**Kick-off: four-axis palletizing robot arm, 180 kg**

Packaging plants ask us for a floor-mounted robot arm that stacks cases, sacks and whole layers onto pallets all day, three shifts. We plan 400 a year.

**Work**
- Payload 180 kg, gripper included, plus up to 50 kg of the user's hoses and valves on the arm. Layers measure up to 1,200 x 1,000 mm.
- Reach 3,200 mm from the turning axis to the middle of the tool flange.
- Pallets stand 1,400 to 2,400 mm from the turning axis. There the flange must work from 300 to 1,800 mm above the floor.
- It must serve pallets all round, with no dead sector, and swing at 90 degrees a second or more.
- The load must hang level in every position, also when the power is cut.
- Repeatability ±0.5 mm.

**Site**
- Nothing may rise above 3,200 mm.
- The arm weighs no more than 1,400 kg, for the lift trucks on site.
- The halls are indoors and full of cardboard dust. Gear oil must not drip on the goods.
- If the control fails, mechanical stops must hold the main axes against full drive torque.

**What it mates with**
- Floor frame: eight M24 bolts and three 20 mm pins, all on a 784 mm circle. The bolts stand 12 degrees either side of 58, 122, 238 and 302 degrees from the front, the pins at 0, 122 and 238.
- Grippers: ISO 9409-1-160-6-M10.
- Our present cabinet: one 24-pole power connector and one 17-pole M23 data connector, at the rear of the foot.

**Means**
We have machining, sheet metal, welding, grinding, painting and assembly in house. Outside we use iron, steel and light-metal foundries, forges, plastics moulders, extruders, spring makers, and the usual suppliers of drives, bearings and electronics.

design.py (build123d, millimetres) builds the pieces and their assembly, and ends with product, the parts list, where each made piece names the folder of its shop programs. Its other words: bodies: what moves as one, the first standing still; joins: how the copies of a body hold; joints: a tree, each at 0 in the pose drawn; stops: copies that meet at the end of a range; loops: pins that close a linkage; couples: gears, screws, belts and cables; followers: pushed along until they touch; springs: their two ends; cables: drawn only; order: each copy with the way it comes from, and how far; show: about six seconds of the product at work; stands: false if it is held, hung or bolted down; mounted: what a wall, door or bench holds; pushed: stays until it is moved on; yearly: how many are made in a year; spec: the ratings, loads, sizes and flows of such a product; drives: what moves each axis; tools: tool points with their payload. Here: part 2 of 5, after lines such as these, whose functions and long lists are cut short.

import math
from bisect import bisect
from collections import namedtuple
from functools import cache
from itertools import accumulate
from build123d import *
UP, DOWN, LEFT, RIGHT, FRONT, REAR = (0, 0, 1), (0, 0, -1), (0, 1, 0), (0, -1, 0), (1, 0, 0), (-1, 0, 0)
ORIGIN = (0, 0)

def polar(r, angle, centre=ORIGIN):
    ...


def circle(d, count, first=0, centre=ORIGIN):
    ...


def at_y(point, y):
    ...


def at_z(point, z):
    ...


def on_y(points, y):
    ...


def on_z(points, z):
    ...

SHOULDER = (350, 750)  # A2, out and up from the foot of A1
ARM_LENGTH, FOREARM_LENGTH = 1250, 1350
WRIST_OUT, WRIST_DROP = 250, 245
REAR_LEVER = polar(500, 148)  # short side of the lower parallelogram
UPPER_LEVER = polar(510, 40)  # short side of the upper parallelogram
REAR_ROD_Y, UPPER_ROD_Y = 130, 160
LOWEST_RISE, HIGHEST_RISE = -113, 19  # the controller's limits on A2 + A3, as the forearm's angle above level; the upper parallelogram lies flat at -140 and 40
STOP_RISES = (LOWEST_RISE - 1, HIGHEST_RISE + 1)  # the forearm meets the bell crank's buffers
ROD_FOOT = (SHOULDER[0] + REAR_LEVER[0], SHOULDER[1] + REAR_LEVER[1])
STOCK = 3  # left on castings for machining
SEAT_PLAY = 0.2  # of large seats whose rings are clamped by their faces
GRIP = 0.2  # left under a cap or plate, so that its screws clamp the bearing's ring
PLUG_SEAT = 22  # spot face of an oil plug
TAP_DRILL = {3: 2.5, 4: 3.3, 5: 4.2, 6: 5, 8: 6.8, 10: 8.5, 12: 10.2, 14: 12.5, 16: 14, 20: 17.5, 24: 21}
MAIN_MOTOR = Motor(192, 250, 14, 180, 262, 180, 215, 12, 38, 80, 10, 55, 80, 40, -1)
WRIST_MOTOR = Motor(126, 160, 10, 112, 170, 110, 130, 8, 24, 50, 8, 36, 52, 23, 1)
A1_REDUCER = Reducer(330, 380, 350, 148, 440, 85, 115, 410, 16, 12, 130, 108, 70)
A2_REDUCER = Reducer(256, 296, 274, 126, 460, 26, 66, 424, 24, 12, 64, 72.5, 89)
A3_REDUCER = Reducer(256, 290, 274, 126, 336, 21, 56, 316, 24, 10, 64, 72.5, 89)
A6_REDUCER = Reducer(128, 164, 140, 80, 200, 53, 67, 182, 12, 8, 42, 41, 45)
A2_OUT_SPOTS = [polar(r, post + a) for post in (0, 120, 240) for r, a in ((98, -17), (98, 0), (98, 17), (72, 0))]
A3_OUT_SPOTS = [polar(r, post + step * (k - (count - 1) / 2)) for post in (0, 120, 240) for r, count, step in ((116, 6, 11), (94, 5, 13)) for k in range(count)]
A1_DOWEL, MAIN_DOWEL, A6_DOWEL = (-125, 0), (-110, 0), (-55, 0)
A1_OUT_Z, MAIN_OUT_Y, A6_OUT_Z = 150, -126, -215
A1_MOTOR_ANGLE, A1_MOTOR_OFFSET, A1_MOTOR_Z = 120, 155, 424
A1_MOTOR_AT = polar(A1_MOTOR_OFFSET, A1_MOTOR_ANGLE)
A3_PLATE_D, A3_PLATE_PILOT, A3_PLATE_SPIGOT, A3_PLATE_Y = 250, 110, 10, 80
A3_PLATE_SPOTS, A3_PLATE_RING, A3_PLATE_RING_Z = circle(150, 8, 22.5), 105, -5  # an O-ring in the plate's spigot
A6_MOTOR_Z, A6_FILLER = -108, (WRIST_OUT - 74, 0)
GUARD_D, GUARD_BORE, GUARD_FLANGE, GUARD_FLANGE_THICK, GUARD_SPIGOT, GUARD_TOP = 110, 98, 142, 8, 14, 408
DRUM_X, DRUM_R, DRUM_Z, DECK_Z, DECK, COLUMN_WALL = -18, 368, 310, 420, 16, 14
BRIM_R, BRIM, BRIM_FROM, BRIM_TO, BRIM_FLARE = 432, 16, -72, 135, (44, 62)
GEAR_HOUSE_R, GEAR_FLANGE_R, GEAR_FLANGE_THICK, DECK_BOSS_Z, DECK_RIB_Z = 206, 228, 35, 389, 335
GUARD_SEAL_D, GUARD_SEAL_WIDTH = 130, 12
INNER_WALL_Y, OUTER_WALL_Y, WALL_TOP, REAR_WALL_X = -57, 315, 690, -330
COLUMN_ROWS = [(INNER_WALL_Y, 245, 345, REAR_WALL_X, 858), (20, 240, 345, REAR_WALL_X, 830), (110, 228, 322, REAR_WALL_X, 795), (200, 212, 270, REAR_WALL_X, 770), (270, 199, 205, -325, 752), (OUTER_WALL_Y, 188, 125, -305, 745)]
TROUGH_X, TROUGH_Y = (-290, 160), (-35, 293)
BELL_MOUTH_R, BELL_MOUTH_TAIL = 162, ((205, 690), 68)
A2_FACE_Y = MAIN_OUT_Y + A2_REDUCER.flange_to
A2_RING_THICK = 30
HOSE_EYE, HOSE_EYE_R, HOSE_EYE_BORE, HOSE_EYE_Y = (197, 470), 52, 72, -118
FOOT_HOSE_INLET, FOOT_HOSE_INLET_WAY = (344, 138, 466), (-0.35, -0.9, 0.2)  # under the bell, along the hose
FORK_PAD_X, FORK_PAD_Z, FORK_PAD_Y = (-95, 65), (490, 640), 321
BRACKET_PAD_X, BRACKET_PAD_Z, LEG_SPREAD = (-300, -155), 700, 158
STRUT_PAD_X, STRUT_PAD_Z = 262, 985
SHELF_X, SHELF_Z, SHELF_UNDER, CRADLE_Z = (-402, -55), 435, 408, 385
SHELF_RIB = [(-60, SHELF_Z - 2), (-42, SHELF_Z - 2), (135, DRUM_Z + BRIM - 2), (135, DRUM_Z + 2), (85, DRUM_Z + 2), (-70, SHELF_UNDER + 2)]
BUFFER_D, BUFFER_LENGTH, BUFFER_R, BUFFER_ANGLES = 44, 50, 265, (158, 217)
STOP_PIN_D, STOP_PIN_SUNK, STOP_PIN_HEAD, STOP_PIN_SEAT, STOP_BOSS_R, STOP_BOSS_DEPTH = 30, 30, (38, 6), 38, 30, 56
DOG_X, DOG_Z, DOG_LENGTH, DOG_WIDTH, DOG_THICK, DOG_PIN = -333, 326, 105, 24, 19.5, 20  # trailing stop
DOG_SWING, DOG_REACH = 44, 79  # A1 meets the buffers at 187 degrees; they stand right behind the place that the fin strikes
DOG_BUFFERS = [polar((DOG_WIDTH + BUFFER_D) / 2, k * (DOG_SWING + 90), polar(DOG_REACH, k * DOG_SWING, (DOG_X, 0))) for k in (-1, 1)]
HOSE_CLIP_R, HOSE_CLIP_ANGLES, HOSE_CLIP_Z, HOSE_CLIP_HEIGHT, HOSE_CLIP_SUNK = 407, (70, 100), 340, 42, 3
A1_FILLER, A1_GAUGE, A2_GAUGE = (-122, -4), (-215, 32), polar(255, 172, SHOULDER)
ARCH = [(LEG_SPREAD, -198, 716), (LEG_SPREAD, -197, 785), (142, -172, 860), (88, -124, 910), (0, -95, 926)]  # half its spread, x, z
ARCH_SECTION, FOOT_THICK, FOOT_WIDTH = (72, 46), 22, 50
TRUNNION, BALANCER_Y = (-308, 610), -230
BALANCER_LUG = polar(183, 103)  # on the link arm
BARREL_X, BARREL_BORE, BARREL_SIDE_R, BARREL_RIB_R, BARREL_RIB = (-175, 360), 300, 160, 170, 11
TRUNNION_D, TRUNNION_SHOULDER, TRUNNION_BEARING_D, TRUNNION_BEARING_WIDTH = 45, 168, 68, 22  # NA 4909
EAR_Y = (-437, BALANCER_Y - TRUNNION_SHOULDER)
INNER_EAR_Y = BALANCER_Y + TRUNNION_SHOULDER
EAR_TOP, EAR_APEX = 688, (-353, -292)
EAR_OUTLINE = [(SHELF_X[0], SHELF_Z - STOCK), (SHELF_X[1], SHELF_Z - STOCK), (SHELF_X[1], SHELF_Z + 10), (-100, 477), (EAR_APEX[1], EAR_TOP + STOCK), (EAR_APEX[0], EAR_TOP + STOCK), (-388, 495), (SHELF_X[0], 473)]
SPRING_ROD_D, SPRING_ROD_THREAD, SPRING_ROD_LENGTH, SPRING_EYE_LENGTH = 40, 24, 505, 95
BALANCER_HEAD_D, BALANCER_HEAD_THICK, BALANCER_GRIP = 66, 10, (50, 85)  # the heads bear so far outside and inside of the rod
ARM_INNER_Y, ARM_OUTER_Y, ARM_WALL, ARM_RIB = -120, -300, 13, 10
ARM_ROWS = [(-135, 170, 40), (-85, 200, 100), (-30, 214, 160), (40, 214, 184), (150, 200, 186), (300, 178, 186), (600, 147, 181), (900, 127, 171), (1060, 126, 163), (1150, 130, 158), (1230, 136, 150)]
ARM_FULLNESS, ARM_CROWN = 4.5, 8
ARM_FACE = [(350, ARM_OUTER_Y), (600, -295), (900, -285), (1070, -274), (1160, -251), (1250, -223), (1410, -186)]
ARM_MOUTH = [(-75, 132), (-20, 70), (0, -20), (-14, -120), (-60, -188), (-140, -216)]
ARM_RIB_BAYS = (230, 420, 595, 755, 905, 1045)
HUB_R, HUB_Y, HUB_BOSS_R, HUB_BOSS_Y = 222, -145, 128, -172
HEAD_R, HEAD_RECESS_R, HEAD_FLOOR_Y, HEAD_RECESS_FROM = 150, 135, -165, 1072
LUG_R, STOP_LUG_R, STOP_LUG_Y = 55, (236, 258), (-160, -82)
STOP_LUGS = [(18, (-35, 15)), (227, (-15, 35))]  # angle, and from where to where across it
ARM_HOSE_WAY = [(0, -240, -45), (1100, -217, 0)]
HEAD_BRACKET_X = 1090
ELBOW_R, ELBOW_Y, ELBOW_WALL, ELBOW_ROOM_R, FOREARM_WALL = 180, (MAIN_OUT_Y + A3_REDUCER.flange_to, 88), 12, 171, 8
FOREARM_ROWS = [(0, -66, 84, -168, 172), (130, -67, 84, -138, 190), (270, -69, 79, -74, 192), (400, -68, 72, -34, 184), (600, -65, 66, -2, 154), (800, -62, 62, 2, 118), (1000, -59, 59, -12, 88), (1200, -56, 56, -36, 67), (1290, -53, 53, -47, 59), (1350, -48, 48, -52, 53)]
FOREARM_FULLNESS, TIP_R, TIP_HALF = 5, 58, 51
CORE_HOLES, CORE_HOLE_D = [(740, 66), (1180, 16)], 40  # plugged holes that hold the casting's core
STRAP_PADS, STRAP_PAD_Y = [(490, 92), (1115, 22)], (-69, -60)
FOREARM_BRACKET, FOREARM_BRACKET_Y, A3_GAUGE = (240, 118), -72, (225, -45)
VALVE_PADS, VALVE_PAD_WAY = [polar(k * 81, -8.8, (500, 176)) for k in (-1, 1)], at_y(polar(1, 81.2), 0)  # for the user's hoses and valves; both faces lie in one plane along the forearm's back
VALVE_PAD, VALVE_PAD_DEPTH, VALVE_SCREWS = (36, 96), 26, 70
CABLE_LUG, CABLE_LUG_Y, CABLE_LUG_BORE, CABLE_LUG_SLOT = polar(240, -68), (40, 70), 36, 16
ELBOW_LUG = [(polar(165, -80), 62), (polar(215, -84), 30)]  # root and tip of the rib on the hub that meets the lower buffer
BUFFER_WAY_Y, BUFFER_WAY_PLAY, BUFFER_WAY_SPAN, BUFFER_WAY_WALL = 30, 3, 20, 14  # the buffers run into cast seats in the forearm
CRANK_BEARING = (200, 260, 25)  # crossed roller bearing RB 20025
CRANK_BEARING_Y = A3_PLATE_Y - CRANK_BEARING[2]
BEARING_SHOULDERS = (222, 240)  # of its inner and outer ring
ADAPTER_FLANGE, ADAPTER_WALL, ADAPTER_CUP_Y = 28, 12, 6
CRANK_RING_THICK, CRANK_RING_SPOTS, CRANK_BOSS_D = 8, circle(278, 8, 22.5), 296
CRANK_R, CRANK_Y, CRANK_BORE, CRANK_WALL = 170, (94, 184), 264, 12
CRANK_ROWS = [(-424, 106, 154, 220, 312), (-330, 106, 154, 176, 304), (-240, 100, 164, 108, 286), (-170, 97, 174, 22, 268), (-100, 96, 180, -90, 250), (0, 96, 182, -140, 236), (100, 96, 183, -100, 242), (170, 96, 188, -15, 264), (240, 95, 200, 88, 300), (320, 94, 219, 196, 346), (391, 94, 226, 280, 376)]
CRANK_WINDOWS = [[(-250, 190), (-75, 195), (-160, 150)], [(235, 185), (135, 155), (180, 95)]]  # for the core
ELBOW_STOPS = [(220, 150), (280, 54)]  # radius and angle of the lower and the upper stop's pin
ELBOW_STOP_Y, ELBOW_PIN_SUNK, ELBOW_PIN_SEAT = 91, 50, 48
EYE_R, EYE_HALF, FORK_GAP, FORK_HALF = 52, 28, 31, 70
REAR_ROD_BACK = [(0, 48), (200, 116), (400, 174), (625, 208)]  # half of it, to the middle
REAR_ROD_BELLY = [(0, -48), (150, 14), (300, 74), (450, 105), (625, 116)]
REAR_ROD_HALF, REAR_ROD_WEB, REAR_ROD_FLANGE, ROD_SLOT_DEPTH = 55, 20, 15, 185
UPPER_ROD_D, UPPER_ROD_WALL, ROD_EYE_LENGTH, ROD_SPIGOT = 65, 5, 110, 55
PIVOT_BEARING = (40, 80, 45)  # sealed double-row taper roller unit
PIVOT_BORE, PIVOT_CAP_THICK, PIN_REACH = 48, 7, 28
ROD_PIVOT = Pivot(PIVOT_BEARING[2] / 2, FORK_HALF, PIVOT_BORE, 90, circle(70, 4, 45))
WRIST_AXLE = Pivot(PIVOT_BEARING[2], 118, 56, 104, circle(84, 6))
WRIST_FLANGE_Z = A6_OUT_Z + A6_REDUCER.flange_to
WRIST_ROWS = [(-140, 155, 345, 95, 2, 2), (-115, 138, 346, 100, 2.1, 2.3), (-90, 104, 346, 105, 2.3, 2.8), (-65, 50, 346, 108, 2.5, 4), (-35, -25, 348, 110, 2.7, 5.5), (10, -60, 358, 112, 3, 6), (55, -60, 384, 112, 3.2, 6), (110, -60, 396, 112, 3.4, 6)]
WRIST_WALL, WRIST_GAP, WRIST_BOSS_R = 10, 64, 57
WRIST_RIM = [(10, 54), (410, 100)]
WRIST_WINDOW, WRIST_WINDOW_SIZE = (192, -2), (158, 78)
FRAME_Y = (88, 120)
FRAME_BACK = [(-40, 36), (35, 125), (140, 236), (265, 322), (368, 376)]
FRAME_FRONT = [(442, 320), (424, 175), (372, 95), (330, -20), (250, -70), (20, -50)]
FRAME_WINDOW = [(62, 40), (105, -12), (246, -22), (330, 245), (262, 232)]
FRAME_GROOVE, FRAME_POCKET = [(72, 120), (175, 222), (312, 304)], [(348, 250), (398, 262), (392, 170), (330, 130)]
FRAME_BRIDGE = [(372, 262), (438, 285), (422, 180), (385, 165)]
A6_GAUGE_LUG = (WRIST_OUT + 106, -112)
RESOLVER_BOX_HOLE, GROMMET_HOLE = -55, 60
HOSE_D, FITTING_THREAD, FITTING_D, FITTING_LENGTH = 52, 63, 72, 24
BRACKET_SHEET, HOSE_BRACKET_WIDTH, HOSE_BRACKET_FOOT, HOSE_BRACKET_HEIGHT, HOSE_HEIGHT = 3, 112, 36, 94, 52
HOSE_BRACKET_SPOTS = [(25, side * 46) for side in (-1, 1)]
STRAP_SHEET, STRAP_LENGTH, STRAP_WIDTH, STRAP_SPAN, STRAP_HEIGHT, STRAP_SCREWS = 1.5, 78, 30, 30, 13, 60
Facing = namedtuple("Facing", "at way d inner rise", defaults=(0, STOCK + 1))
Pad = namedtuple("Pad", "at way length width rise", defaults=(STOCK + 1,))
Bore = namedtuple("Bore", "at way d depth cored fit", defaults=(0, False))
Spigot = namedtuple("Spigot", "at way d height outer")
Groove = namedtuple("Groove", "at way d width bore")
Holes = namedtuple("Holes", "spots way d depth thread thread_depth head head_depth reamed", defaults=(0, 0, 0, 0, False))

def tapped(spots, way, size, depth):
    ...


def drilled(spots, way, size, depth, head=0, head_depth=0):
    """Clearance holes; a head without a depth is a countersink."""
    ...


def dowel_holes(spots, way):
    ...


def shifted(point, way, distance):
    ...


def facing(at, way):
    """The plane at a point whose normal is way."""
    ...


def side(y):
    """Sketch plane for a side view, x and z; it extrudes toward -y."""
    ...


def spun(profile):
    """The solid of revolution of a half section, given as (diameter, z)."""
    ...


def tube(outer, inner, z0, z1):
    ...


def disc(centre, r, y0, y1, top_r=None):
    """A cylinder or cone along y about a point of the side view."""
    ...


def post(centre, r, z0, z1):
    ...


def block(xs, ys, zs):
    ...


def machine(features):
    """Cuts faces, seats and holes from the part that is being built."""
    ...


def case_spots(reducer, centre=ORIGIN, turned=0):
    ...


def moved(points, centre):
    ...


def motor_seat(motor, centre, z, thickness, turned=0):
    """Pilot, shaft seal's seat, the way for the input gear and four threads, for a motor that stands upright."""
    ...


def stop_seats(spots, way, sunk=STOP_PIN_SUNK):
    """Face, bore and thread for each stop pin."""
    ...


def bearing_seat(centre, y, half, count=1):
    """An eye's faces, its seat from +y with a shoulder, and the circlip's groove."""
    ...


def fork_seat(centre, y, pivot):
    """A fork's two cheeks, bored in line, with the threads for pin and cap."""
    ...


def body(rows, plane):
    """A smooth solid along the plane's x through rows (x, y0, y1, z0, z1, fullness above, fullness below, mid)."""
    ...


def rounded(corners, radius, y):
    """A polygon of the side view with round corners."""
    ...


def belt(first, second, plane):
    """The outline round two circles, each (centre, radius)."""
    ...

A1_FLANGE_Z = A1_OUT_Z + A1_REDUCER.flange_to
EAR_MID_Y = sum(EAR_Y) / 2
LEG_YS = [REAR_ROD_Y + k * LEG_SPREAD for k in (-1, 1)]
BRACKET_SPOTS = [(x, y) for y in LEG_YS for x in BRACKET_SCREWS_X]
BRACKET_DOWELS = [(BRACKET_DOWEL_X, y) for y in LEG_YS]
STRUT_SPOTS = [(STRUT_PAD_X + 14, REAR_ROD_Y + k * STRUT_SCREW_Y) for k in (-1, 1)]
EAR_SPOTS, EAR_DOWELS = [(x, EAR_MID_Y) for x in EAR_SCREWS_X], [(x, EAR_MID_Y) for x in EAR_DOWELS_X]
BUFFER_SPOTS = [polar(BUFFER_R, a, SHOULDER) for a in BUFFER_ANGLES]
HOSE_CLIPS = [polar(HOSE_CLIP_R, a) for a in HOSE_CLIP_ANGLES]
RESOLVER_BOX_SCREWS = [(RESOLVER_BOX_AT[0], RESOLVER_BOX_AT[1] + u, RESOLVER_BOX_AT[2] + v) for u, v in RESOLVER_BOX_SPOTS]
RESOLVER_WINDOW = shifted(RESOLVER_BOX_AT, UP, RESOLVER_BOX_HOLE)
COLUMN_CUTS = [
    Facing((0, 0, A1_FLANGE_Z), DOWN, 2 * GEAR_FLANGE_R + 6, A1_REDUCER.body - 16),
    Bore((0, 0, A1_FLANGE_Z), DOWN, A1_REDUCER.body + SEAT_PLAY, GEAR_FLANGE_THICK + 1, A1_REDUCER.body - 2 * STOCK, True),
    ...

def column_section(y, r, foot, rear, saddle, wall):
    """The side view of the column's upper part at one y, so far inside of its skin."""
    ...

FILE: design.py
@cache
def column_casting():
    room_rows = [(COLUMN_ROWS[0][0] + DECK, *COLUMN_ROWS[0][1:]), *COLUMN_ROWS[1:-1], (OUTER_WALL_Y - COLUMN_WALL, 191, 150, -311, 747)]
    with BuildPart() as drum:
        add(post((DRUM_X, 0), DRUM_R, DRUM_Z, DECK_Z))
        fillet(drum.edges().sort_by(Axis.Z)[-1], 22)
        with BuildSketch(Plane.XY.offset(DRUM_Z)) as brim:
            with BuildLine():
                rim = CenterArc(ORIGIN, BRIM_R, BRIM_FROM, BRIM_TO - BRIM_FROM)
                Polyline(rim @ 1, polar(DRUM_R, BRIM_TO + 22), ORIGIN, polar(DRUM_R - 10, BRIM_FROM - 25), rim @ 0)
            make_face()
        plate = extrude(amount=BRIM, mode=Mode.PRIVATE)
        add(plate.fillet(7, plate.edges().filter_by(GeomType.CIRCLE)))
        with BuildPart(mode=Mode.ADD):  # the drum flares into the brim
            with BuildSketch(Plane.XZ):
                with BuildLine():
                    toe, top = (DRUM_X + DRUM_R + BRIM_FLARE[0], DRUM_Z + BRIM - 1), (DRUM_X + DRUM_R - 1, DRUM_Z + BRIM + BRIM_FLARE[1])
                    RadiusArc(toe, top, 75)
                    Polyline(top, (top[0], toe[1]), toe)
                make_face()
            revolve(axis=Axis((DRUM_X, 0, 0), UP))
            with BuildSketch():
                Polygon(polar(BRIM_R - 5, BRIM_TO), polar(DRUM_R - 5, BRIM_TO + 22), ORIGIN, polar(DRUM_R - 15, BRIM_FROM - 25), polar(BRIM_R - 5, BRIM_FROM), (600, -450), (600, 600), (-200, 600), align=None)
            extrude(amount=DECK_Z, mode=Mode.INTERSECT)
        add([post(p, 17, DRUM_Z + 2, HOSE_CLIP_Z + STOCK) for p in HOSE_CLIPS])
        add(block((SHELF_X[0], -105), (EAR_Y[1] - 6, INNER_WALL_Y), (CRADLE_Z, DECK_Z - 2)))
        add(block((SHELF_X[0], -105), (EAR_Y[1], EAR_Y[1] + 20), (SHELF_UNDER, SHELF_Z - 1)))  # ties the shelf to the cradle
        extrude(rounded([(SHELF_X[0], SHELF_UNDER), (SHELF_X[1], SHELF_UNDER), (SHELF_X[1], SHELF_Z + STOCK), (SHELF_X[0], SHELF_Z + STOCK)], 2, EAR_Y[1] + 5), amount=EAR_Y[1] + 5 - EAR_Y[0])
        with BuildPart(mode=Mode.ADD):  # the rib from the shelf down to the brim
            extrude(rounded(SHELF_RIB, 3, -300), amount=135)
            with BuildSketch():
                Polygon((-110, EAR_Y[0]), (30, EAR_Y[0] + 3), polar(BRIM_R - 3, BRIM_FROM), (140, -290), (-110, -290), align=None)
            extrude(amount=WALL_TOP, mode=Mode.INTERSECT)
        add(post((DRUM_X, 0), DRUM_R - COLUMN_WALL, DRUM_Z - 1, DECK_Z - DECK), mode=Mode.SUBTRACT)
        flange_top = A1_FLANGE_Z + GEAR_FLANGE_THICK
        add(spun([(A1_REDUCER.body - 2 * STOCK, A1_FLANGE_Z - STOCK), (2 * GEAR_FLANGE_R, A1_FLANGE_Z - STOCK), (2 * GEAR_FLANGE_R, flange_top), (2 * GEAR_HOUSE_R, flange_top + 25), (2 * GEAR_HOUSE_R, DECK_Z - 1), (A1_REDUCER.body + 4, DECK_Z - 1), (A1_REDUCER.body + 4, flange_top + 4), (A1_REDUCER.body - 2 * STOCK, flange_top)]))
        for angle in (30, 75, 150, 180, 210, 240, 285, 345):
            skirt = DRUM_R - 7 + DRUM_X * math.cos(math.radians(angle))
            add(Rot(0, 0, angle) * block((GEAR_HOUSE_R - 5, skirt), (-6, 6), (DECK_RIB_Z, DECK_Z - DECK + 2)))
        add(post((DOG_X, 0), 21, DOG_Z - STOCK, DECK_Z - 3))
        for p, k in zip(DOG_BUFFERS, (-1, 1)):  # a rib leads each buffer's blow into the skirt
            add(post(p, STOP_BOSS_R, DOG_Z - STOCK, DOG_Z + STOP_BOSS_DEPTH))
            add(post(p, 21, DOG_Z, DECK_Z - 3))
            add(Pos(*p) * Rot(0, 0, k * (DOG_SWING + 90)) * block((0, 86), (-7, 7), (DECK_RIB_Z, DECK_Z - DECK + 2)))
    with BuildPart() as column:
        loft([column_section(*row, 0) for row in COLUMN_ROWS])
        add(drum.part)
        add(disc(HOSE_EYE, HOSE_EYE_R, HOSE_EYE_Y, INNER_WALL_Y + 5))
        loft([column_section(*row, COLUMN_WALL) for row in room_rows], mode=Mode.SUBTRACT)
        with BuildSketch(Plane.XY.offset(600)):
            with Locations((sum(TROUGH_X) / 2, sum(TROUGH_Y) / 2)):
                RectangleRounded(TROUGH_X[1] - TROUGH_X[0], TROUGH_Y[1] - TROUGH_Y[0], 40)
        extrude(amount=450, mode=Mode.SUBTRACT)
        extrude(belt((SHOULDER, BELL_MOUTH_R), BELL_MOUTH_TAIL, side(OUTER_WALL_Y + 1)), amount=60, mode=Mode.SUBTRACT)
        add(disc(SHOULDER, A2_REDUCER.flange / 2 + 1, A2_FACE_Y - STOCK, INNER_WALL_Y + 2))
        add(disc(SHOULDER, A2_REDUCER.flange / 2 - 4, INNER_WALL_Y + 2, A2_FACE_Y + A2_RING_THICK))
        add([disc(p, STOP_BOSS_R, A2_FACE_Y - STOCK, A2_FACE_Y + STOP_BOSS_DEPTH) for p in BUFFER_SPOTS])
        add(disc(A2_GAUGE, 16, A2_FACE_Y - STOCK, INNER_WALL_Y + 2))
        add(disc(TRUNNION, EYE_R, INNER_EAR_Y - STOCK, INNER_EAR_Y + 32))
        add([block(BRACKET_PAD_X, (y - FOOT_WIDTH / 2 - 1, y + FOOT_WIDTH / 2 + 1), (BRACKET_PAD_Z - 34, BRACKET_PAD_Z + STOCK)) for y in LEG_YS])
        add(block((STRUT_PAD_X - 30, STRUT_PAD_X + 32), (REAR_ROD_Y - 42, REAR_ROD_Y + 42), (STRUT_PAD_Z - 38, STRUT_PAD_Z + STOCK)))
        for x in FORK_PAD_X:
            extrude(belt(((x, FORK_PAD_Z[0]), 19), ((x, FORK_PAD_Z[1]), 19), side(FORK_PAD_Y + STOCK)), amount=34)
        add([facing(p, REAR) * tube(22, 0, -20, STOCK) for p in RESOLVER_BOX_SCREWS])
        add(post(A1_MOTOR_AT, MAIN_MOTOR.corner / 2, DECK_BOSS_Z, A1_MOTOR_Z + STOCK))
        add(post(ORIGIN, GUARD_SEAL_D / 2 + 9, DECK_BOSS_Z, DECK_Z - 1))
        # cored openings: reducer seat, trunnion, the ways for cables and hoses, and room for the barrel to tip
        add(disc(SHOULDER, A2_REDUCER.body / 2 - STOCK, A2_FACE_Y - 10, 0), mode=Mode.SUBTRACT)
        add(disc(TRUNNION, TRUNNION_BEARING_D / 2 - 4, INNER_EAR_Y - 10, INNER_EAR_Y + 33), mode=Mode.SUBTRACT)
        add(disc(HOSE_EYE, HOSE_EYE_BORE / 2, HOSE_EYE_Y - 1, 0), mode=Mode.SUBTRACT)
        add(facing(FOOT_HOSE_INLET, tuple(Vector(FOOT_HOSE_INLET_WAY).normalized())) * tube(HOSE_EYE_BORE, 0, -70, 70), mode=Mode.SUBTRACT)
        add(spun([(0, DECK_BOSS_Z - 1), (GUARD_D + 5, DECK_BOSS_Z - 1), (GUARD_D + 5, GUARD_TOP + 3), (GUARD_BORE, DECK_Z + 1), (0, DECK_Z + 12)]), mode=Mode.SUBTRACT)
        add(facing(RESOLVER_WINDOW, REAR) * tube(GROMMET_HOLE + 14, 0, -30, 5), mode=Mode.SUBTRACT)
        add(tipping_room(), mode=Mode.SUBTRACT)
    return column.part


def tipping_room():
    """What the barrel's lower side sweeps with the link arm level."""
    tipped = facing(at_y(TRUNNION, BALANCER_Y), at_y(polar(1, 28), 0))
    return (tipped * tube(2 * (BARREL_RIB_R + BARREL_RIB + 8), 0, -260, 20)) & block((-600, 0), (EAR_Y[1] + 12, INNER_WALL_Y - 12), (300, 500))


@cache
def make_column():
    with BuildPart() as column:
        add(column_casting())
        machine(COLUMN_CUTS)
    return column.part


ROD_BRACKET_CUTS = [
    *[Pad((sum(BRACKET_PAD_X) / 2, y, BRACKET_PAD_Z), DOWN, 170, FOOT_WIDTH + 20) for y in LEG_YS],
    Pad((STRUT_PAD_X, REAR_ROD_Y, STRUT_PAD_Z), DOWN, 84, 100),
    dowel_holes(on_z(BRACKET_DOWELS, BRACKET_PAD_Z), DOWN),
    drilled(on_z(BRACKET_SPOTS, BRACKET_PAD_Z + FOOT_THICK), UP, 12, FOOT_THICK + STOCK, 22, 2),
    drilled(on_z(STRUT_SPOTS, STRUT_PAD_Z + FOOT_THICK), UP, 12, FOOT_THICK + STOCK, 22, 2),
    *bearing_seat(ROD_FOOT, REAR_ROD_Y, EYE_HALF),
]


@cache
def rod_bracket_casting():
    points = [(x, REAR_ROD_Y - s, z) for s, x, z in ARCH] + [(x, REAR_ROD_Y + s, z) for s, x, z in ARCH[-2::-1]]
    arch = Edge.make_spline([Vector(p) for p in points], [Vector(UP), Vector(DOWN)])
    strut = [(ROD_FOOT[0] - 45, 925), (ROD_FOOT[0] + 20, 925), (60, 972), (STRUT_PAD_X - 20, STRUT_PAD_Z + 2), (STRUT_PAD_X - 20, STRUT_PAD_Z + FOOT_THICK + 4), (60, 1012), (ROD_FOOT[0], 1035), (ROD_FOOT[0] - 45, 1000)]
    with BuildPart() as bracket:
        for k in range(17):
            with BuildSketch(facing(arch @ (k / 16), tuple(arch % (k / 16)))):
                RectangleRounded(*ARCH_SECTION, 14)
        loft()
        web = extrude(rounded(strut, 12, REAR_ROD_Y + EYE_HALF - 3), amount=2 * EYE_HALF - 6, mode=Mode.PRIVATE)
        add(web.fillet(5, [e for f in web.faces().filter_by(Axis.Y) for e in f.edges()]))
        add(disc(ROD_FOOT, EYE_R, REAR_ROD_Y - EYE_HALF - STOCK, REAR_ROD_Y + EYE_HALF + STOCK))
        for x, y, z, length, width in [*[(sum(BRACKET_PAD_X) / 2, y, BRACKET_PAD_Z, BRACKET_PAD_X[1] - BRACKET_PAD_X[0], FOOT_WIDTH) for y in LEG_YS], (STRUT_PAD_X, REAR_ROD_Y, STRUT_PAD_Z, 60, 80)]:
            with BuildSketch(Plane.XY.offset(z - STOCK)):
                with Locations((x, y)):
                    RectangleRounded(length, width, 10)
            extrude(amount=FOOT_THICK + STOCK)
        for y in (REAR_ROD_Y - 10, REAR_ROD_Y + EYE_HALF + 10):
            extrude(rounded([(-8, 963), (110, 992), (-8, 1012)], 7, y), amount=EYE_HALF, mode=Mode.SUBTRACT)
        add(disc(ROD_FOOT, PIVOT_BEARING[1] / 2 - 8, REAR_ROD_Y - 40, REAR_ROD_Y + 40), mode=Mode.SUBTRACT)
    return bracket.part


@cache
def make_rod_bracket():
    with BuildPart() as bracket:
        add(rod_bracket_casting())
        machine(ROD_BRACKET_CUTS)
    return bracket.part


RING_BOLT_AT = (sum(EAR_APEX) / 2, EAR_MID_Y, EAR_TOP)
EAR_CUTS = [
    Pad((sum(SHELF_X) / 2, EAR_MID_Y, SHELF_Z), DOWN, SHELF_X[1] - SHELF_X[0] + 30, 60),
    tapped(on_z(EAR_SPOTS, SHELF_Z), DOWN, 12, 28),
    dowel_holes(on_z(EAR_DOWELS, SHELF_Z), DOWN),
    Pad(RING_BOLT_AT, UP, 100, 60),
    tapped([RING_BOLT_AT], UP, 20, 31),
    Facing(at_y(TRUNNION, EAR_Y[1]), LEFT, 2 * EYE_R),
    Bore(at_y(TRUNNION, EAR_Y[1]), LEFT, TRUNNION_BEARING_D, TRUNNION_BEARING_WIDTH, TRUNNION_BEARING_D - 10, True),
]


@cache
def trunnion_bracket_casting():
    with BuildPart() as ear:
        extrude(rounded(EAR_OUTLINE, 6, EAR_Y[1] - 1), amount=EAR_Y[1] - 1 - EAR_Y[0], taper=1.5)
        fillet(ear.faces().sort_by(Axis.Y)[0].edges(), 3)
        add(disc(TRUNNION, EYE_R - 6, EAR_Y[1] - 2, EAR_Y[1] + STOCK, EYE_R - 8))
        extrude(rounded([(-368, 485), (-150, 485), (-225, 560), (-355, 548)], 12, EAR_Y[1]), amount=22, taper=5, mode=Mode.SUBTRACT)
        add(disc(TRUNNION, 31, EAR_Y[0] - 1, EAR_Y[1] + STOCK + 1, 30), mode=Mode.SUBTRACT)
    return ear.part


@cache
def make_trunnion_bracket():
    with BuildPart() as ear:
        add(trunnion_bracket_casting())
        machine(EAR_CUTS)
    return ear.part


# ================================================================ link arm
ARM_HEAD = (ARM_LENGTH, 0)
BALANCER_FACES = (BALANCER_Y - BALANCER_GRIP[0], BALANCER_Y + BALANCER_GRIP[1])
HEAD_BRACKET_SPOTS = [(HEAD_BRACKET_X + u, v) for u, v in HOSE_BRACKET_SPOTS]
LINK_ARM_CUTS = [
    Facing((0, ARM_INNER_Y, 0), LEFT, 2 * HUB_R + 6),
    Bore((0, ARM_INNER_Y, 0), LEFT, A2_REDUCER.out + SEAT_PLAY, ARM_INNER_Y - MAIN_OUT_Y, fit=True),
    tapped(on_y(A2_OUT_SPOTS, MAIN_OUT_Y), LEFT, 16, 31),
    Facing(at_y(ARM_HEAD, ARM_INNER_Y), LEFT, 2 * HEAD_R + 8),
    Bore(at_y(ARM_HEAD, ARM_INNER_Y), LEFT, A3_REDUCER.out + SEAT_PLAY, ARM_INNER_Y - MAIN_OUT_Y, fit=True),
    dowel_holes(on_y(moved([MAIN_DOWEL], ARM_HEAD), MAIN_OUT_Y), LEFT),
    Bore(at_y(BALANCER_LUG, ARM_INNER_Y), LEFT, BALANCER_HEAD_D + 2, ARM_INNER_Y - BALANCER_FACES[1]),
    Bore(at_y(BALANCER_LUG, ARM_OUTER_Y), RIGHT, BALANCER_HEAD_D + 2, BALANCER_FACES[0] - ARM_OUTER_Y),
    Bore(at_y(BALANCER_LUG, BALANCER_FACES[0]), RIGHT, PIVOT_BORE, sum(BALANCER_GRIP) + 1, fit=True),
    Facing(at_y(ARM_HEAD, HEAD_FLOOR_Y), RIGHT, 2 * HEAD_RECESS_R - 12, 150),
    drilled(on_y(moved(A3_OUT_SPOTS, ARM_HEAD), HEAD_FLOOR_Y), RIGHT, 12, MAIN_OUT_Y - HEAD_FLOOR_Y),
    Holes([at_y(ARM_HEAD, HEAD_FLOOR_Y - 10)], RIGHT, TAP_DRILL[14], MAIN_OUT_Y - HEAD_FLOOR_Y + 12, 14, 18, PLUG_SEAT, 1),
    Pad((HEAD_BRACKET_X + 20, HEAD_FLOOR_Y, 0), RIGHT, 52, HOSE_BRACKET_WIDTH + 12),
    tapped(on_y(HEAD_BRACKET_SPOTS, HEAD_FLOOR_Y), RIGHT, 6, 14),
]


def arm_body(rows, wall=0):
    plane = Plane((0, ARM_INNER_Y - 2 + bool(wall), 0), x_dir=FRONT, z_dir=RIGHT)
    return body([(x, wall - half, half - wall, 0, high - bool(wall) * (wall + ARM_CROWN), ARM_FULLNESS, ARM_FULLNESS, 0) for x, half, high in rows], plane)


@cache
def link_arm_casting():
    cast_face = ARM_INNER_Y + STOCK
    with BuildPart() as room:
        add(arm_body([*ARM_ROWS[1:8], (ARM_RIB_BAYS[-1], *ARM_ROWS[8][1:])], ARM_WALL))
        with BuildSketch(side(cast_face)):
            for x0, x1 in zip(ARM_RIB_BAYS, ARM_RIB_BAYS[1:]):
                half = 205 - (x0 + x1) / 22
                with Locations(((x0 + x1) / 2, 0)):
                    for k in (-1, 1):
                        Rectangle(math.hypot(x1 - x0 - 50, 2 * half), ARM_RIB, rotation=k * math.degrees(math.atan2(2 * half, x1 - x0 - 50)))
            with Locations([(x, 0) for x in ARM_RIB_BAYS[:-1]]):
                Rectangle(ARM_RIB, 2 * HUB_R)
        extrude(amount=200, mode=Mode.SUBTRACT)
    with BuildPart() as arm:
        add(arm_body(ARM_ROWS))
        add(room.part, mode=Mode.SUBTRACT)
        add(disc(ARM_HEAD, HEAD_R - 4, ARM_OUTER_Y + 20, cast_face, HEAD_R + 1))
        # the fork for the counterbalance's rod
        with BuildSketch(side(BALANCER_Y - FORK_GAP)):
            add(belt((BALANCER_LUG, LUG_R), ((190, 60), 68), Plane.XY))
            Polygon((-60, 140), (-10, 40), (150, 40), (100, 140), align=None)
        extrude(amount=50)
        with BuildSketch():
            with BuildLine():
                face = Spline(ARM_FACE, tangents=[(1, 0), (1, 0.23)])
                Polyline(face @ 1, (1410, -330), (-250, -330), (-250, ARM_OUTER_Y), face @ 0)
            make_face()
        extrude(amount=2 * HUB_R, both=True, mode=Mode.SUBTRACT)
        with BuildSketch(side(HUB_Y + 1)):
            with BuildLine():
                mouth = Spline(ARM_MOUTH)
                Polyline(mouth @ 1, (-260, -216), (-260, 230), (-125, 230), (-110, 150), mouth @ 0)
            make_face()
        extrude(amount=170, mode=Mode.SUBTRACT)
        extrude(belt((BALANCER_LUG, EYE_R + 9), ((-40, 290), 130), side(BALANCER_Y + FORK_GAP)), amount=2 * FORK_GAP, mode=Mode.SUBTRACT)
        extrude(belt((BALANCER_LUG, EYE_R + 8), ((-170, 150), 100), side(BALANCER_Y + FORK_GAP)), amount=2 * FORK_GAP, mode=Mode.SUBTRACT)
        add(disc(ORIGIN, HUB_R - 1, HUB_Y, cast_face, HUB_R))
        add(disc(ORIGIN, HUB_BOSS_R - 8, HUB_BOSS_Y, HUB_Y + 1, HUB_BOSS_R + 8))
        add(disc(BALANCER_LUG, LUG_R - 3, BALANCER_Y + FORK_GAP, ARM_INNER_Y - 4, LUG_R - 1))
        for angle, across in STOP_LUGS:
            add(Rot(0, -angle, 0) * block((HUB_R - 40, STOP_LUG_R[1]), (STOP_LUG_Y[0], ARM_INNER_Y - 3), across))
            add(Rot(0, -angle, 0) * block(STOP_LUG_R, STOP_LUG_Y, across))
        with BuildSketch(side(HEAD_FLOOR_Y - STOCK)) as recess:
            with Locations(ARM_HEAD):
                Circle(HEAD_RECESS_R - 2)
            with Locations((HEAD_RECESS_FROM + 85, 0)):
                RectangleRounded(170, 186, 62)
        extrude(amount=130, mode=Mode.SUBTRACT)
        add(disc(ARM_HEAD, 58, HEAD_FLOOR_Y - 10, HEAD_FLOOR_Y, 66))
        add(disc(BALANCER_LUG, PIVOT_BORE / 2 - 4, ARM_OUTER_Y - 1, cast_face + 1), mode=Mode.SUBTRACT)
        start, end = map(Vector, ARM_HOSE_WAY)
        add(Solid.make_cylinder(HOSE_D / 2 + 10, (end - start).length, Plane(start, z_dir=end - start)), mode=Mode.SUBTRACT)
    return arm.part


@cache
def make_link_arm():
    with BuildPart() as arm:
        add(link_arm_casting())
        machine(LINK_ARM_CUTS)
    return arm.part


# ================================================================ forearm
FOREARM_TIP = (FOREARM_LENGTH, 0)
ADAPTER_Y = ELBOW_Y[0] + ELBOW_WALL
FOREARM_BRACKET_SPOTS = [(FOREARM_BRACKET[0] + u, FOREARM_BRACKET[1] + v) for u, v in HOSE_BRACKET_SPOTS]
STRAP_SPOTS = [(x, y, z + k * STRAP_SCREWS / 2) for (x, z), y in zip(STRAP_PADS, STRAP_PAD_Y) for k in (-1, 1)]
CORE_HOLE_Y = (65, 58)
FOREARM_CUTS = [
    Facing((0, ELBOW_Y[0], 0), RIGHT, 2 * ELBOW_R + 6, A3_REDUCER.body - 16),
    Bore((0, ELBOW_Y[0], 0), RIGHT, A3_REDUCER.body + SEAT_PLAY, ELBOW_WALL + STOCK + 1, A3_REDUCER.body - 2 * STOCK, True),
    drilled(on_y(case_spots(A3_REDUCER), ELBOW_Y[0]), RIGHT, A3_REDUCER.screw, ELBOW_WALL + STOCK),
    Groove((0, ADAPTER_Y + STOCK + 1, 0), RIGHT, A3_REDUCER.flange + 3, STOCK + 1, A3_REDUCER.body),
    *bearing_seat(FOREARM_TIP, 0, TIP_HALF, 2),
    *[Pad((x, y, z), RIGHT, STRAP_WIDTH + 16, STRAP_LENGTH + 16) for (x, z), y in zip(STRAP_PADS, STRAP_PAD_Y)],
    *[tapped(pair, RIGHT, 5, 10) for pair in (STRAP_SPOTS[:2], STRAP_SPOTS[2:])],
    Pad((FOREARM_BRACKET[0] + 18, FOREARM_BRACKET_Y, FOREARM_BRACKET[1]), RIGHT, 56, HOSE_BRACKET_WIDTH + 16),
    tapped(on_y(FOREARM_BRACKET_SPOTS, FOREARM_BRACKET_Y), RIGHT, 6, 14),
    *[Pad(at_y(p, 0), VALVE_PAD_WAY, VALVE_PAD[0] + 16, VALVE_PAD[1] + 16) for p in VALVE_PADS],
    tapped([at_y(p, k * VALVE_SCREWS / 2) for p in VALVE_PADS for k in (-1, 1)], VALVE_PAD_WAY, 8, 16),
    Facing(at_y(A3_GAUGE, FOREARM_BRACKET_Y), RIGHT, 32),
    tapped([at_y(A3_GAUGE, FOREARM_BRACKET_Y)], RIGHT, 10, 14),
]


def forearm_body(rows, wall=0):
    plane = Plane((0, 0, 0), x_dir=FRONT, z_dir=RIGHT)
    return body([(x, z0 + wall, z1 - wall, wall - y1, -y0 - wall, FOREARM_FULLNESS, FOREARM_FULLNESS, 0) for x, y0, y1, z0, z1 in rows], plane)


def buffer_way(k, wall=0):
    """The arc along which the bell crank's lower (0) or upper (1) buffer runs in; its round end is the stop."""
    (r, angle), toward = ELBOW_STOPS[k], 1 if k else -1
    end = angle - STOP_RISES[k] + toward * math.degrees(BUFFER_WAY_PLAY / r)
    with BuildSketch(side(BUFFER_WAY_Y - wall)) as way:
        with BuildLine(mode=Mode.PRIVATE):
            path = CenterArc(ORIGIN, r, end, toward * BUFFER_WAY_SPAN)
        SlotArc(path, BUFFER_D + 2 * (BUFFER_WAY_PLAY + wall))
    return way.sketch

@cache
def forearm_casting():
    with BuildPart() as room:
        add(forearm_body(FOREARM_ROWS[1:-1], FOREARM_WALL))
        extrude(buffer_way(1, BUFFER_WAY_WALL), amount=ELBOW_STOP_Y, dir=LEFT, mode=Mode.SUBTRACT)
    with BuildPart() as forearm:
        add(forearm_body(FOREARM_ROWS))
        add(room.part, mode=Mode.SUBTRACT)
        hub = disc(ORIGIN, ELBOW_R, ELBOW_Y[0] - STOCK, ELBOW_Y[1])
        add(hub.fillet(5, hub.edges().sort_by(Axis.Y)[-1:]))
        add(disc(FOREARM_TIP, TIP_R, -TIP_HALF - STOCK, TIP_HALF + STOCK))
        extrude(belt((polar(ELBOW_R - 20, -68), 50), (CABLE_LUG, 28), side(CABLE_LUG_Y[1])), amount=CABLE_LUG_Y[1] - CABLE_LUG_Y[0])
        extrude(belt(*ELBOW_LUG, side(ELBOW_Y[1] - 5)), amount=ELBOW_Y[1] - ELBOW_Y[0] - 8)
        for k in (0, 1):
            extrude(buffer_way(k), amount=ELBOW_STOP_Y, dir=LEFT, mode=Mode.SUBTRACT)
        pads = [(p, y, STRAP_WIDTH + 2, STRAP_LENGTH + 2) for p, y in zip(STRAP_PADS, STRAP_PAD_Y)]
        for centre, y, length, height in [*pads, ((FOREARM_BRACKET[0] + 18, FOREARM_BRACKET[1]), FOREARM_BRACKET_Y, 40, HOSE_BRACKET_WIDTH), (A3_GAUGE, FOREARM_BRACKET_Y, 24, 24)]:
            with BuildSketch(side(y + 21)):
                with Locations(centre):
                    RectangleRounded(length, height, 8)
            extrude(amount=21 + STOCK)
        for p in VALVE_PADS:
            with BuildSketch(facing(shifted(at_y(p, 0), VALVE_PAD_WAY, -VALVE_PAD_DEPTH), VALVE_PAD_WAY)):
                RectangleRounded(*VALVE_PAD, 8)
            extrude(amount=VALVE_PAD_DEPTH + STOCK)
        add(disc(ORIGIN, ELBOW_ROOM_R, ADAPTER_Y + STOCK, ELBOW_Y[1] + 1, ELBOW_ROOM_R + 1), mode=Mode.SUBTRACT)
        add(disc(ORIGIN, A3_REDUCER.body / 2 - STOCK, ELBOW_Y[0] - 10, 0), mode=Mode.SUBTRACT)
        add(facing((130, 8, 25), FRONT) * tube(96, 0, 0, 70), mode=Mode.SUBTRACT)  # opens the hub into the shell
        add(disc(FOREARM_TIP, PIVOT_BEARING[1] / 2 - 8, -60, 60), mode=Mode.SUBTRACT)
        add(disc(CABLE_LUG, CABLE_LUG_BORE / 2, 0, 100), mode=Mode.SUBTRACT)
        add(Pos(*at_y(CABLE_LUG, 0)) * block((0, 60), (0, 100), (-CABLE_LUG_SLOT / 2, CABLE_LUG_SLOT / 2)), mode=Mode.SUBTRACT)  # leads go in with their plugs on
        add([disc(p, CORE_HOLE_D / 2, 30, 100) for p in CORE_HOLES], mode=Mode.SUBTRACT)
    return forearm.part


@cache
def make_forearm():
    with BuildPart() as forearm:
        add(forearm_casting())
        machine(FOREARM_CUTS)
    return forearm.part


ADAPTER_END = A3_PLATE_Y - GRIP
ADAPTER_CUTS = [
    Facing((0, ADAPTER_Y, 0), RIGHT, A3_REDUCER.flange + 6, A3_REDUCER.body - 16),
    Bore((0, ADAPTER_Y, 0), RIGHT, A3_REDUCER.body, ADAPTER_CUP_Y - 4 - ADAPTER_Y, A3_REDUCER.body - 10, True),
    tapped(on_y(case_spots(A3_REDUCER), ADAPTER_Y), RIGHT, A3_REDUCER.screw, 26),
    Spigot((0, CRANK_BEARING_Y, 0), LEFT, CRANK_BEARING[0] - SEAT_PLAY, CRANK_BEARING[2] - GRIP, BEARING_SHOULDERS[0] + 22),
    Bore((0, ADAPTER_END, 0), LEFT, A3_PLATE_PILOT, A3_PLATE_SPIGOT + 4, A3_PLATE_PILOT - 8, True),
    tapped(on_y(A3_PLATE_SPOTS, ADAPTER_END), LEFT, 10, 22),
]


@cache
def elbow_adapter_casting():
    """Clamps the forearm's wall to the A3 reducer, closes its oil room, and carries the crank's bearing."""
    r, cup, foot, top = A3_REDUCER, A3_REDUCER.body + 2 * ADAPTER_WALL, ADAPTER_Y - STOCK, ADAPTER_END + STOCK
    outside = [(r.flange, foot), (r.flange - 2, ADAPTER_Y + ADAPTER_FLANGE + 9), (cup, ADAPTER_Y + ADAPTER_FLANGE + 16), (cup - 2, ADAPTER_CUP_Y + 8), (cup - 14, ADAPTER_CUP_Y + 14), (BEARING_SHOULDERS[0] + 10, ADAPTER_CUP_Y + 20), (BEARING_SHOULDERS[0], ADAPTER_CUP_Y + 28), (BEARING_SHOULDERS[0] - 2, CRANK_BEARING_Y + STOCK), (CRANK_BEARING[0] + 8, CRANK_BEARING_Y + STOCK), (CRANK_BEARING[0] + 6, top)]
    inside = [(A3_PLATE_PILOT - 8, top), (A3_PLATE_PILOT - 6, A3_PLATE_Y - 34), (180, A3_PLATE_Y - 38), (190, ADAPTER_CUP_Y + 6), (r.body - 18, ADAPTER_CUP_Y), (r.body - 9, ADAPTER_CUP_Y - 6), (r.body - 6, foot)]
    with BuildPart() as adapter:
        with BuildSketch():
            with BuildLine():
                Polyline([(d / 2, y) for d, y in outside + inside], close=True)
            make_face()
        revolve(axis=Axis.Y)
    return adapter.part


@cache
def make_elbow_adapter():
    with BuildPart() as adapter:
        add(elbow_adapter_casting())
        machine(ADAPTER_CUTS)
    return adapter.part


# ================================================================ bell crank and rods
CRANK_FACE_Y = CRANK_BEARING_Y + GRIP
ELBOW_STOP_SPOTS = [polar(*stop) for stop in ELBOW_STOPS]
CRANK_CUTS = [
    Facing((0, CRANK_FACE_Y, 0), RIGHT, CRANK_BOSS_D + 8, CRANK_BEARING[1] - 30),
    Bore((0, CRANK_FACE_Y, 0), RIGHT, CRANK_BEARING[1] + SEAT_PLAY, CRANK_BEARING[2] - GRIP, BEARING_SHOULDERS[1], True),
    tapped(on_y(CRANK_RING_SPOTS, CRANK_FACE_Y), RIGHT, 6, 15),
    *bearing_seat(REAR_LEVER, REAR_ROD_Y, EYE_HALF),
    *fork_seat(UPPER_LEVER, UPPER_ROD_Y, ROD_PIVOT),
    *stop_seats(on_y(ELBOW_STOP_SPOTS, ELBOW_STOP_Y), RIGHT, ELBOW_PIN_SUNK),
]


def crank_body(rows, wall=0):
    plane = Plane((0, 0, 0), x_dir=FRONT, z_dir=RIGHT)
    return body([(x, z0 + 1.4 * wall, z1 - 1.1 * wall, wall - y1, -y0 - wall, 7, 4, -REAR_ROD_Y) for x, y0, y1, z0, z1 in rows], plane)


def crank_slot(gap=0):
    return belt((UPPER_LEVER, EYE_R + 9 + gap), (polar(130, -75, UPPER_LEVER), 110 + gap), side(UPPER_ROD_Y + FORK_GAP + 4 * gap))


def rod_room(gap=0):
    """Where the upper rod lies with the forearm folded back."""
    return facing(at_y(UPPER_LEVER, UPPER_ROD_Y), at_y(polar(1, LOWEST_RISE - 2), 0)) * tube(UPPER_ROD_D + 11 + 2 * gap, 0, 70, 340)


@cache
def bell_crank_casting():
    with BuildPart() as room:
        add(crank_body(CRANK_ROWS[1:-1], CRANK_WALL))
        add(disc(ORIGIN, CRANK_BORE / 2 + 18, 0, 300), mode=Mode.SUBTRACT)
        extrude(crank_slot(CRANK_WALL), amount=200, mode=Mode.SUBTRACT)
        add(rod_room(CRANK_WALL), mode=Mode.SUBTRACT)
        add([disc(p, STOP_BOSS_R, 0, 300) for p in ELBOW_STOP_SPOTS], mode=Mode.SUBTRACT)
    with BuildPart() as crank:
        add(crank_body(CRANK_ROWS))
        hub = disc(ORIGIN, CRANK_R, CRANK_Y[0], CRANK_Y[1], CRANK_R - 3)
        add(hub.fillet(22, hub.edges().sort_by(Axis.Y)[-1:]))
        add(disc(ORIGIN, CRANK_BOSS_D / 2, CRANK_FACE_Y - STOCK, CRANK_Y[0] + 1, CRANK_BOSS_D / 2 + 1))
        add(disc(REAR_LEVER, EYE_R, REAR_ROD_Y - EYE_HALF - STOCK, REAR_ROD_Y + EYE_HALF + STOCK))
        add(disc(UPPER_LEVER, EYE_R, UPPER_ROD_Y - FORK_HALF - STOCK, UPPER_ROD_Y + FORK_HALF + STOCK))
        extrude(crank_slot(), amount=2 * FORK_GAP, mode=Mode.SUBTRACT)
        add(rod_room(), mode=Mode.SUBTRACT)
        add(room.part, mode=Mode.SUBTRACT)
        for window in CRANK_WINDOWS:
            extrude(rounded(window, 12, REAR_ROD_Y - 6), amount=50, mode=Mode.SUBTRACT)
        add([disc(p, STOP_BOSS_R, ELBOW_STOP_Y - STOCK, REAR_ROD_Y) for p in ELBOW_STOP_SPOTS])
        add(disc(ORIGIN, BEARING_SHOULDERS[1] / 2, 0, CRANK_Y[0]), mode=Mode.SUBTRACT)
        add(disc(ORIGIN, CRANK_BORE / 2, A3_PLATE_Y + 5, CRANK_Y[1] + 5, CRANK_BORE / 2 + 2), mode=Mode.SUBTRACT)
        add(disc(REAR_LEVER, PIVOT_BEARING[1] / 2 - 8, 0, 200), mode=Mode.SUBTRACT)
    return crank.part


@cache
def make_bell_crank():
    with BuildPart() as crank:
        add(bell_crank_casting())
        machine(CRANK_CUTS)
    return crank.part


REAR_ROD_CUTS = [*fork_seat(ORIGIN, 0, ROD_PIVOT), *fork_seat(ARM_HEAD, 0, ROD_PIVOT)]


def bow(half, lift=0, skip=0):
    """A line along the whole rear rod from its first half."""
    points = [(x, z + lift) for x, z in half[skip:]]
    return points + [(ARM_LENGTH - x, z) for x, z in points[-2::-1]]


@cache
def rear_rod_casting():
    with BuildPart() as rod:
        with BuildSketch(side(REAR_ROD_HALF)):
            with BuildLine():
                back, belly = Spline(bow(REAR_ROD_BACK)), Spline(bow(REAR_ROD_BELLY))
                Line(back @ 0, belly @ 0)
                Line(back @ 1, belly @ 1)
            make_face()
        extrude(amount=2 * REAR_ROD_HALF)
        fillet(rod.edges().filter_by(GeomType.BSPLINE), 7)
        for k in (-1, 1):  # a channel in each side leaves an I-section
            for y, flange in ((REAR_ROD_WEB / 2, REAR_ROD_FLANGE + 6), (REAR_ROD_HALF + 1, REAR_ROD_FLANGE - 2)):
                with BuildSketch(side(k * y)):
                    with BuildLine():
                        back = Spline(bow(REAR_ROD_BACK, -flange, 1))
                        belly = Spline(bow([(REAR_ROD_BACK[1][0], 38), *REAR_ROD_BELLY[2:]], flange))
                        Line(back @ 0, belly @ 0)
                        Line(back @ 1, belly @ 1)
                    make_face()
            loft(mode=Mode.SUBTRACT)
        for end, way in ((ORIGIN, 20), (ARM_HEAD, 160)):
            cheeks = extrude(belt((end, EYE_R + 1), (polar(130, way, end), 44), side(FORK_HALF - 5)), amount=2 * FORK_HALF - 10, mode=Mode.PRIVATE)
            add(cheeks.fillet(8, [e for f in cheeks.faces().filter_by(Axis.Y) for e in f.edges()]))
            add(disc(end, EYE_R - 3, -FORK_HALF - STOCK, FORK_HALF + STOCK))
            extrude(belt((end, EYE_R + 22), ((end[0] + math.copysign(ROD_SLOT_DEPTH - 65, 90 - way), -25), 65), side(FORK_GAP)), amount=2 * FORK_GAP, mode=Mode.SUBTRACT)
            add(disc((end[0] + math.copysign(ROD_SLOT_DEPTH - 57, 90 - way), 24), 55, -FORK_GAP, FORK_GAP), mode=Mode.SUBTRACT)
    return rod.part


@cache
def make_rear_rod():
    with BuildPart() as rod:
        add(rear_rod_casting())
        machine(REAR_ROD_CUTS)
    return rod.part


def eye_ring():
    """The eye as cast, drafted to both sides of its parting."""
    half, cored = EYE_HALF + STOCK, PIVOT_BEARING[1] - 16
    return facing((0, 0, 0), LEFT) * spun([(cored + 2, -half), (2 * EYE_R - 2, -half), (2 * EYE_R, 0), (2 * EYE_R - 2, half), (cored + 2, half), (cored, 0)])


ROD_SPIGOT_D = UPPER_ROD_D - 2 * UPPER_ROD_WALL - 0.2  # leaves the bond line
ROD_EYE_CUTS = [*bearing_seat(ORIGIN, 0, EYE_HALF), Spigot((ROD_EYE_LENGTH, 0, 0), FRONT, ROD_SPIGOT_D, ROD_SPIGOT, UPPER_ROD_D + 34)]
SPRING_EYE_CUTS = [*bearing_seat(ORIGIN, 0, EYE_HALF), Facing((-SPRING_EYE_LENGTH, 0, 0), REAR, 60), tapped([(-SPRING_EYE_LENGTH, 0, 0)], REAR, SPRING_ROD_THREAD, 36)]


@cache
def rod_eye_casting():
    shoulder, end = ROD_EYE_LENGTH + STOCK, ROD_EYE_LENGTH + ROD_SPIGOT + STOCK
    with BuildPart() as eye:
        add(eye_ring())
        add(facing((0, 0, 0), FRONT) * spun([(0, 38), (52, 38), (52, 64), (UPPER_ROD_D, 92), (UPPER_ROD_D, shoulder - 1), (ROD_SPIGOT_D + 5, shoulder), (ROD_SPIGOT_D + 5, end - 1), (0, end)]))
    return eye.part


@cache
def make_rod_eye():
    with BuildPart() as eye:
        add(rod_eye_casting())
        machine(ROD_EYE_CUTS)
    return eye.part


@cache
def spring_eye_casting():
    with BuildPart() as eye:
        add(eye_ring())
        add(facing((0, 0, 0), REAR) * spun([(0, 38), (52, 38), (48, SPRING_EYE_LENGTH + STOCK - 1), (0, SPRING_EYE_LENGTH + STOCK)]))
    return eye.part


@cache
def make_spring_eye():
    with BuildPart() as eye:
        add(spring_eye_casting())
        machine(SPRING_EYE_CUTS)
    return eye.part


UPPER_ROD_TUBE = FOREARM_LENGTH - 2 * ROD_EYE_LENGTH


@cache
def make_upper_rod():
    with BuildPart() as rod:
        with BuildSketch():
            Circle(UPPER_ROD_D / 2)
            Circle(UPPER_ROD_D / 2 - UPPER_ROD_WALL, mode=Mode.SUBTRACT)
        extrude(amount=UPPER_ROD_TUBE)
    return rod.part


# ================================================================ wrist housing
A6_AT = (WRIST_OUT, 0)
A6_ROOM = A6_REDUCER.length - A6_REDUCER.flange_to + 3
WRIST_CUTS = [
    Facing(at_z(A6_AT, WRIST_FLANGE_Z), DOWN, A6_REDUCER.flange + 8),
    Bore(at_z(A6_AT, WRIST_FLANGE_Z), DOWN, A6_REDUCER.body, A6_ROOM, fit=True),
    tapped(on_z(case_spots(A6_REDUCER, A6_AT), WRIST_FLANGE_Z), DOWN, 8, 14),
    Pad(at_z(A6_AT, A6_MOTOR_Z), UP, WRIST_MOTOR.square + 2, WRIST_MOTOR.square + 2),
    *motor_seat(WRIST_MOTOR, A6_AT, A6_MOTOR_Z, A6_MOTOR_Z - WRIST_FLANGE_Z - A6_ROOM),
    Holes([at_z(A6_FILLER, A6_MOTOR_Z + STOCK)], UP, TAP_DRILL[14], A6_MOTOR_Z + STOCK - WRIST_FLANGE_Z - A6_ROOM + 1, 14, 19, PLUG_SEAT - 2, STOCK - 1),
    Pad((A6_GAUGE_LUG[0] + 9, 0, A6_GAUGE_LUG[1]), DOWN, 26, 44),
    tapped([(A6_GAUGE_LUG[0] + 4, 0, A6_GAUGE_LUG[1])], DOWN, 10, 14),
    *fork_seat(ORIGIN, 0, WRIST_AXLE),
    *fork_seat(UPPER_LEVER, UPPER_ROD_Y, ROD_PIVOT),
]


def wrist_body(rows, wall=0):
    plane = Plane((0, 0, 0), x_dir=UP, z_dir=FRONT)
    return body([(z, wall - half, half - wall, x0 + 2 * wall, x1 - wall, front, rear, WRIST_OUT) for z, x0, x1, half, front, rear in rows], plane)


@cache
def wrist_housing_casting():
    floor = A6_MOTOR_Z + STOCK
    with BuildPart() as wrist:
        add(wrist_body(WRIST_ROWS))
        add(wrist_body([(floor, 128, 346, 102, 2.2, 2.5), *WRIST_ROWS[2:-1], (WRIST_ROWS[-1][0] + 5, *WRIST_ROWS[-1][1:])], WRIST_WALL), mode=Mode.SUBTRACT)
        with BuildSketch(side(130)):
            Polygon(WRIST_RIM[0], WRIST_RIM[1], (410, 130), (-80, 130), (-80, -100), (40, -100), (5, -52), align=None)
        extrude(amount=260, mode=Mode.SUBTRACT)
        with BuildSketch(side(FRAME_Y[1])) as outline:
            with BuildLine():
                back = Spline(FRAME_BACK)
                Polyline(back @ 1, *FRAME_FRONT, back @ 0)
            make_face()
            fillet(outline.vertices(), 25)
        frame = extrude(amount=FRAME_Y[1] - FRAME_Y[0], mode=Mode.PRIVATE)
        add(frame.fillet(6, [e for f in frame.faces().filter_by(Axis.Y) for e in f.edges()]))
        for k in (-1, 1):
            boss = disc(ORIGIN, WRIST_BOSS_R, *sorted((k * WRIST_GAP, k * (WRIST_AXLE.cheek + STOCK))))
            add(boss)
        cheek = extrude(belt((ORIGIN, WRIST_BOSS_R - 4), ((85, 0), 52), side(-84)), amount=29, mode=Mode.PRIVATE)
        add(cheek.fillet(5, [e for f in cheek.faces().filter_by(Axis.Y) for e in f.edges()]))
        flange = post(A6_AT, A6_REDUCER.flange / 2, WRIST_FLANGE_Z - STOCK, WRIST_FLANGE_Z + 20)
        add(flange.fillet(3, flange.edges().sort_by(Axis.Z)[-1:]))
        add(block((A6_GAUGE_LUG[0] - 16, A6_GAUGE_LUG[0] + 14), (-10, 10), (A6_GAUGE_LUG[1] - STOCK, A6_GAUGE_LUG[1] + 26)))
        # the fork for the upper rod
        add(disc(UPPER_LEVER, EYE_R + 2, UPPER_ROD_Y - FORK_HALF - STOCK, UPPER_ROD_Y - FORK_GAP))
        add(disc(UPPER_LEVER, EYE_R, UPPER_ROD_Y + FORK_GAP, UPPER_ROD_Y + FORK_HALF + STOCK))
        extrude(rounded(FRAME_BRIDGE, 10, UPPER_ROD_Y + FORK_GAP + 10), amount=2 * FORK_GAP + 22)
        extrude(belt((UPPER_LEVER, EYE_R - 4), ((403, 200), 24), side(UPPER_ROD_Y + FORK_HALF - 12)), amount=FORK_HALF - FORK_GAP - 13)
        add(disc(UPPER_LEVER, EYE_R + 7, UPPER_ROD_Y - FORK_GAP, UPPER_ROD_Y + FORK_GAP), mode=Mode.SUBTRACT)
        # room for the forearm, windows and pockets
        extrude(belt((ORIGIN, TIP_R + 14), ((-90, -30), 110), side(WRIST_GAP)), amount=2 * WRIST_GAP, mode=Mode.SUBTRACT)
        with BuildSketch(side(-60)):
            with Locations(WRIST_WINDOW):
                RectangleRounded(*WRIST_WINDOW_SIZE, 34)
        extrude(amount=70, mode=Mode.SUBTRACT)
        extrude(rounded(FRAME_WINDOW, 20, 130), amount=62, mode=Mode.SUBTRACT)
        extrude(rounded(FRAME_POCKET, 10, FRAME_Y[0] + 18), amount=20, mode=Mode.SUBTRACT)
        for a, b in zip(FRAME_GROOVE, FRAME_GROOVE[1:]):
            extrude(belt((a, 13), (b, 13), side(FRAME_Y[0] + 18)), amount=20, mode=Mode.SUBTRACT)
        add(post(A6_AT, WRIST_MOTOR.corner / 2 + 8, floor, 120), mode=Mode.SUBTRACT)
    return wrist.part


@cache
def make_wrist_housing():
    with BuildPart() as wrist:
        add(wrist_housing_casting())
        machine(WRIST_CUTS)
    return wrist.part


# ================================================================ counterbalance: x along its axis, from the trunnions
RIB_SPOTS = circle(2 * BARREL_RIB_R, 6, 30)
BARREL_CUTS = [
    *[Facing((x, 0, 0), way, 2 * (BARREL_RIB_R + BARREL_RIB + 3), BARREL_BORE - 10) for x, way in zip(BARREL_X, (REAR, FRONT))],
    *[tapped([(x, *p) for p in RIB_SPOTS], way, 10, 24) for x, way in zip(BARREL_X, (REAR, FRONT))],
    *[Spigot((0, way[1] * TRUNNION_SHOULDER, 0), way, TRUNNION_D, TRUNNION_BEARING_WIDTH, 88) for way in (LEFT, RIGHT)],
]


def barrel_outline(plane, out=0):
    """Six bowed sides, with a rib for the screws at each corner."""
    with BuildSketch(plane) as outline:
        with BuildLine():
            for a in range(0, 360, 60):
                ThreePointArc(polar(BARREL_RIB_R + out, a - 30), polar(BARREL_SIDE_R + out, a), polar(BARREL_RIB_R + out, a + 30))
        make_face()
        with Locations(RIB_SPOTS):
            Circle(BARREL_RIB + out)
    return outline.sketch
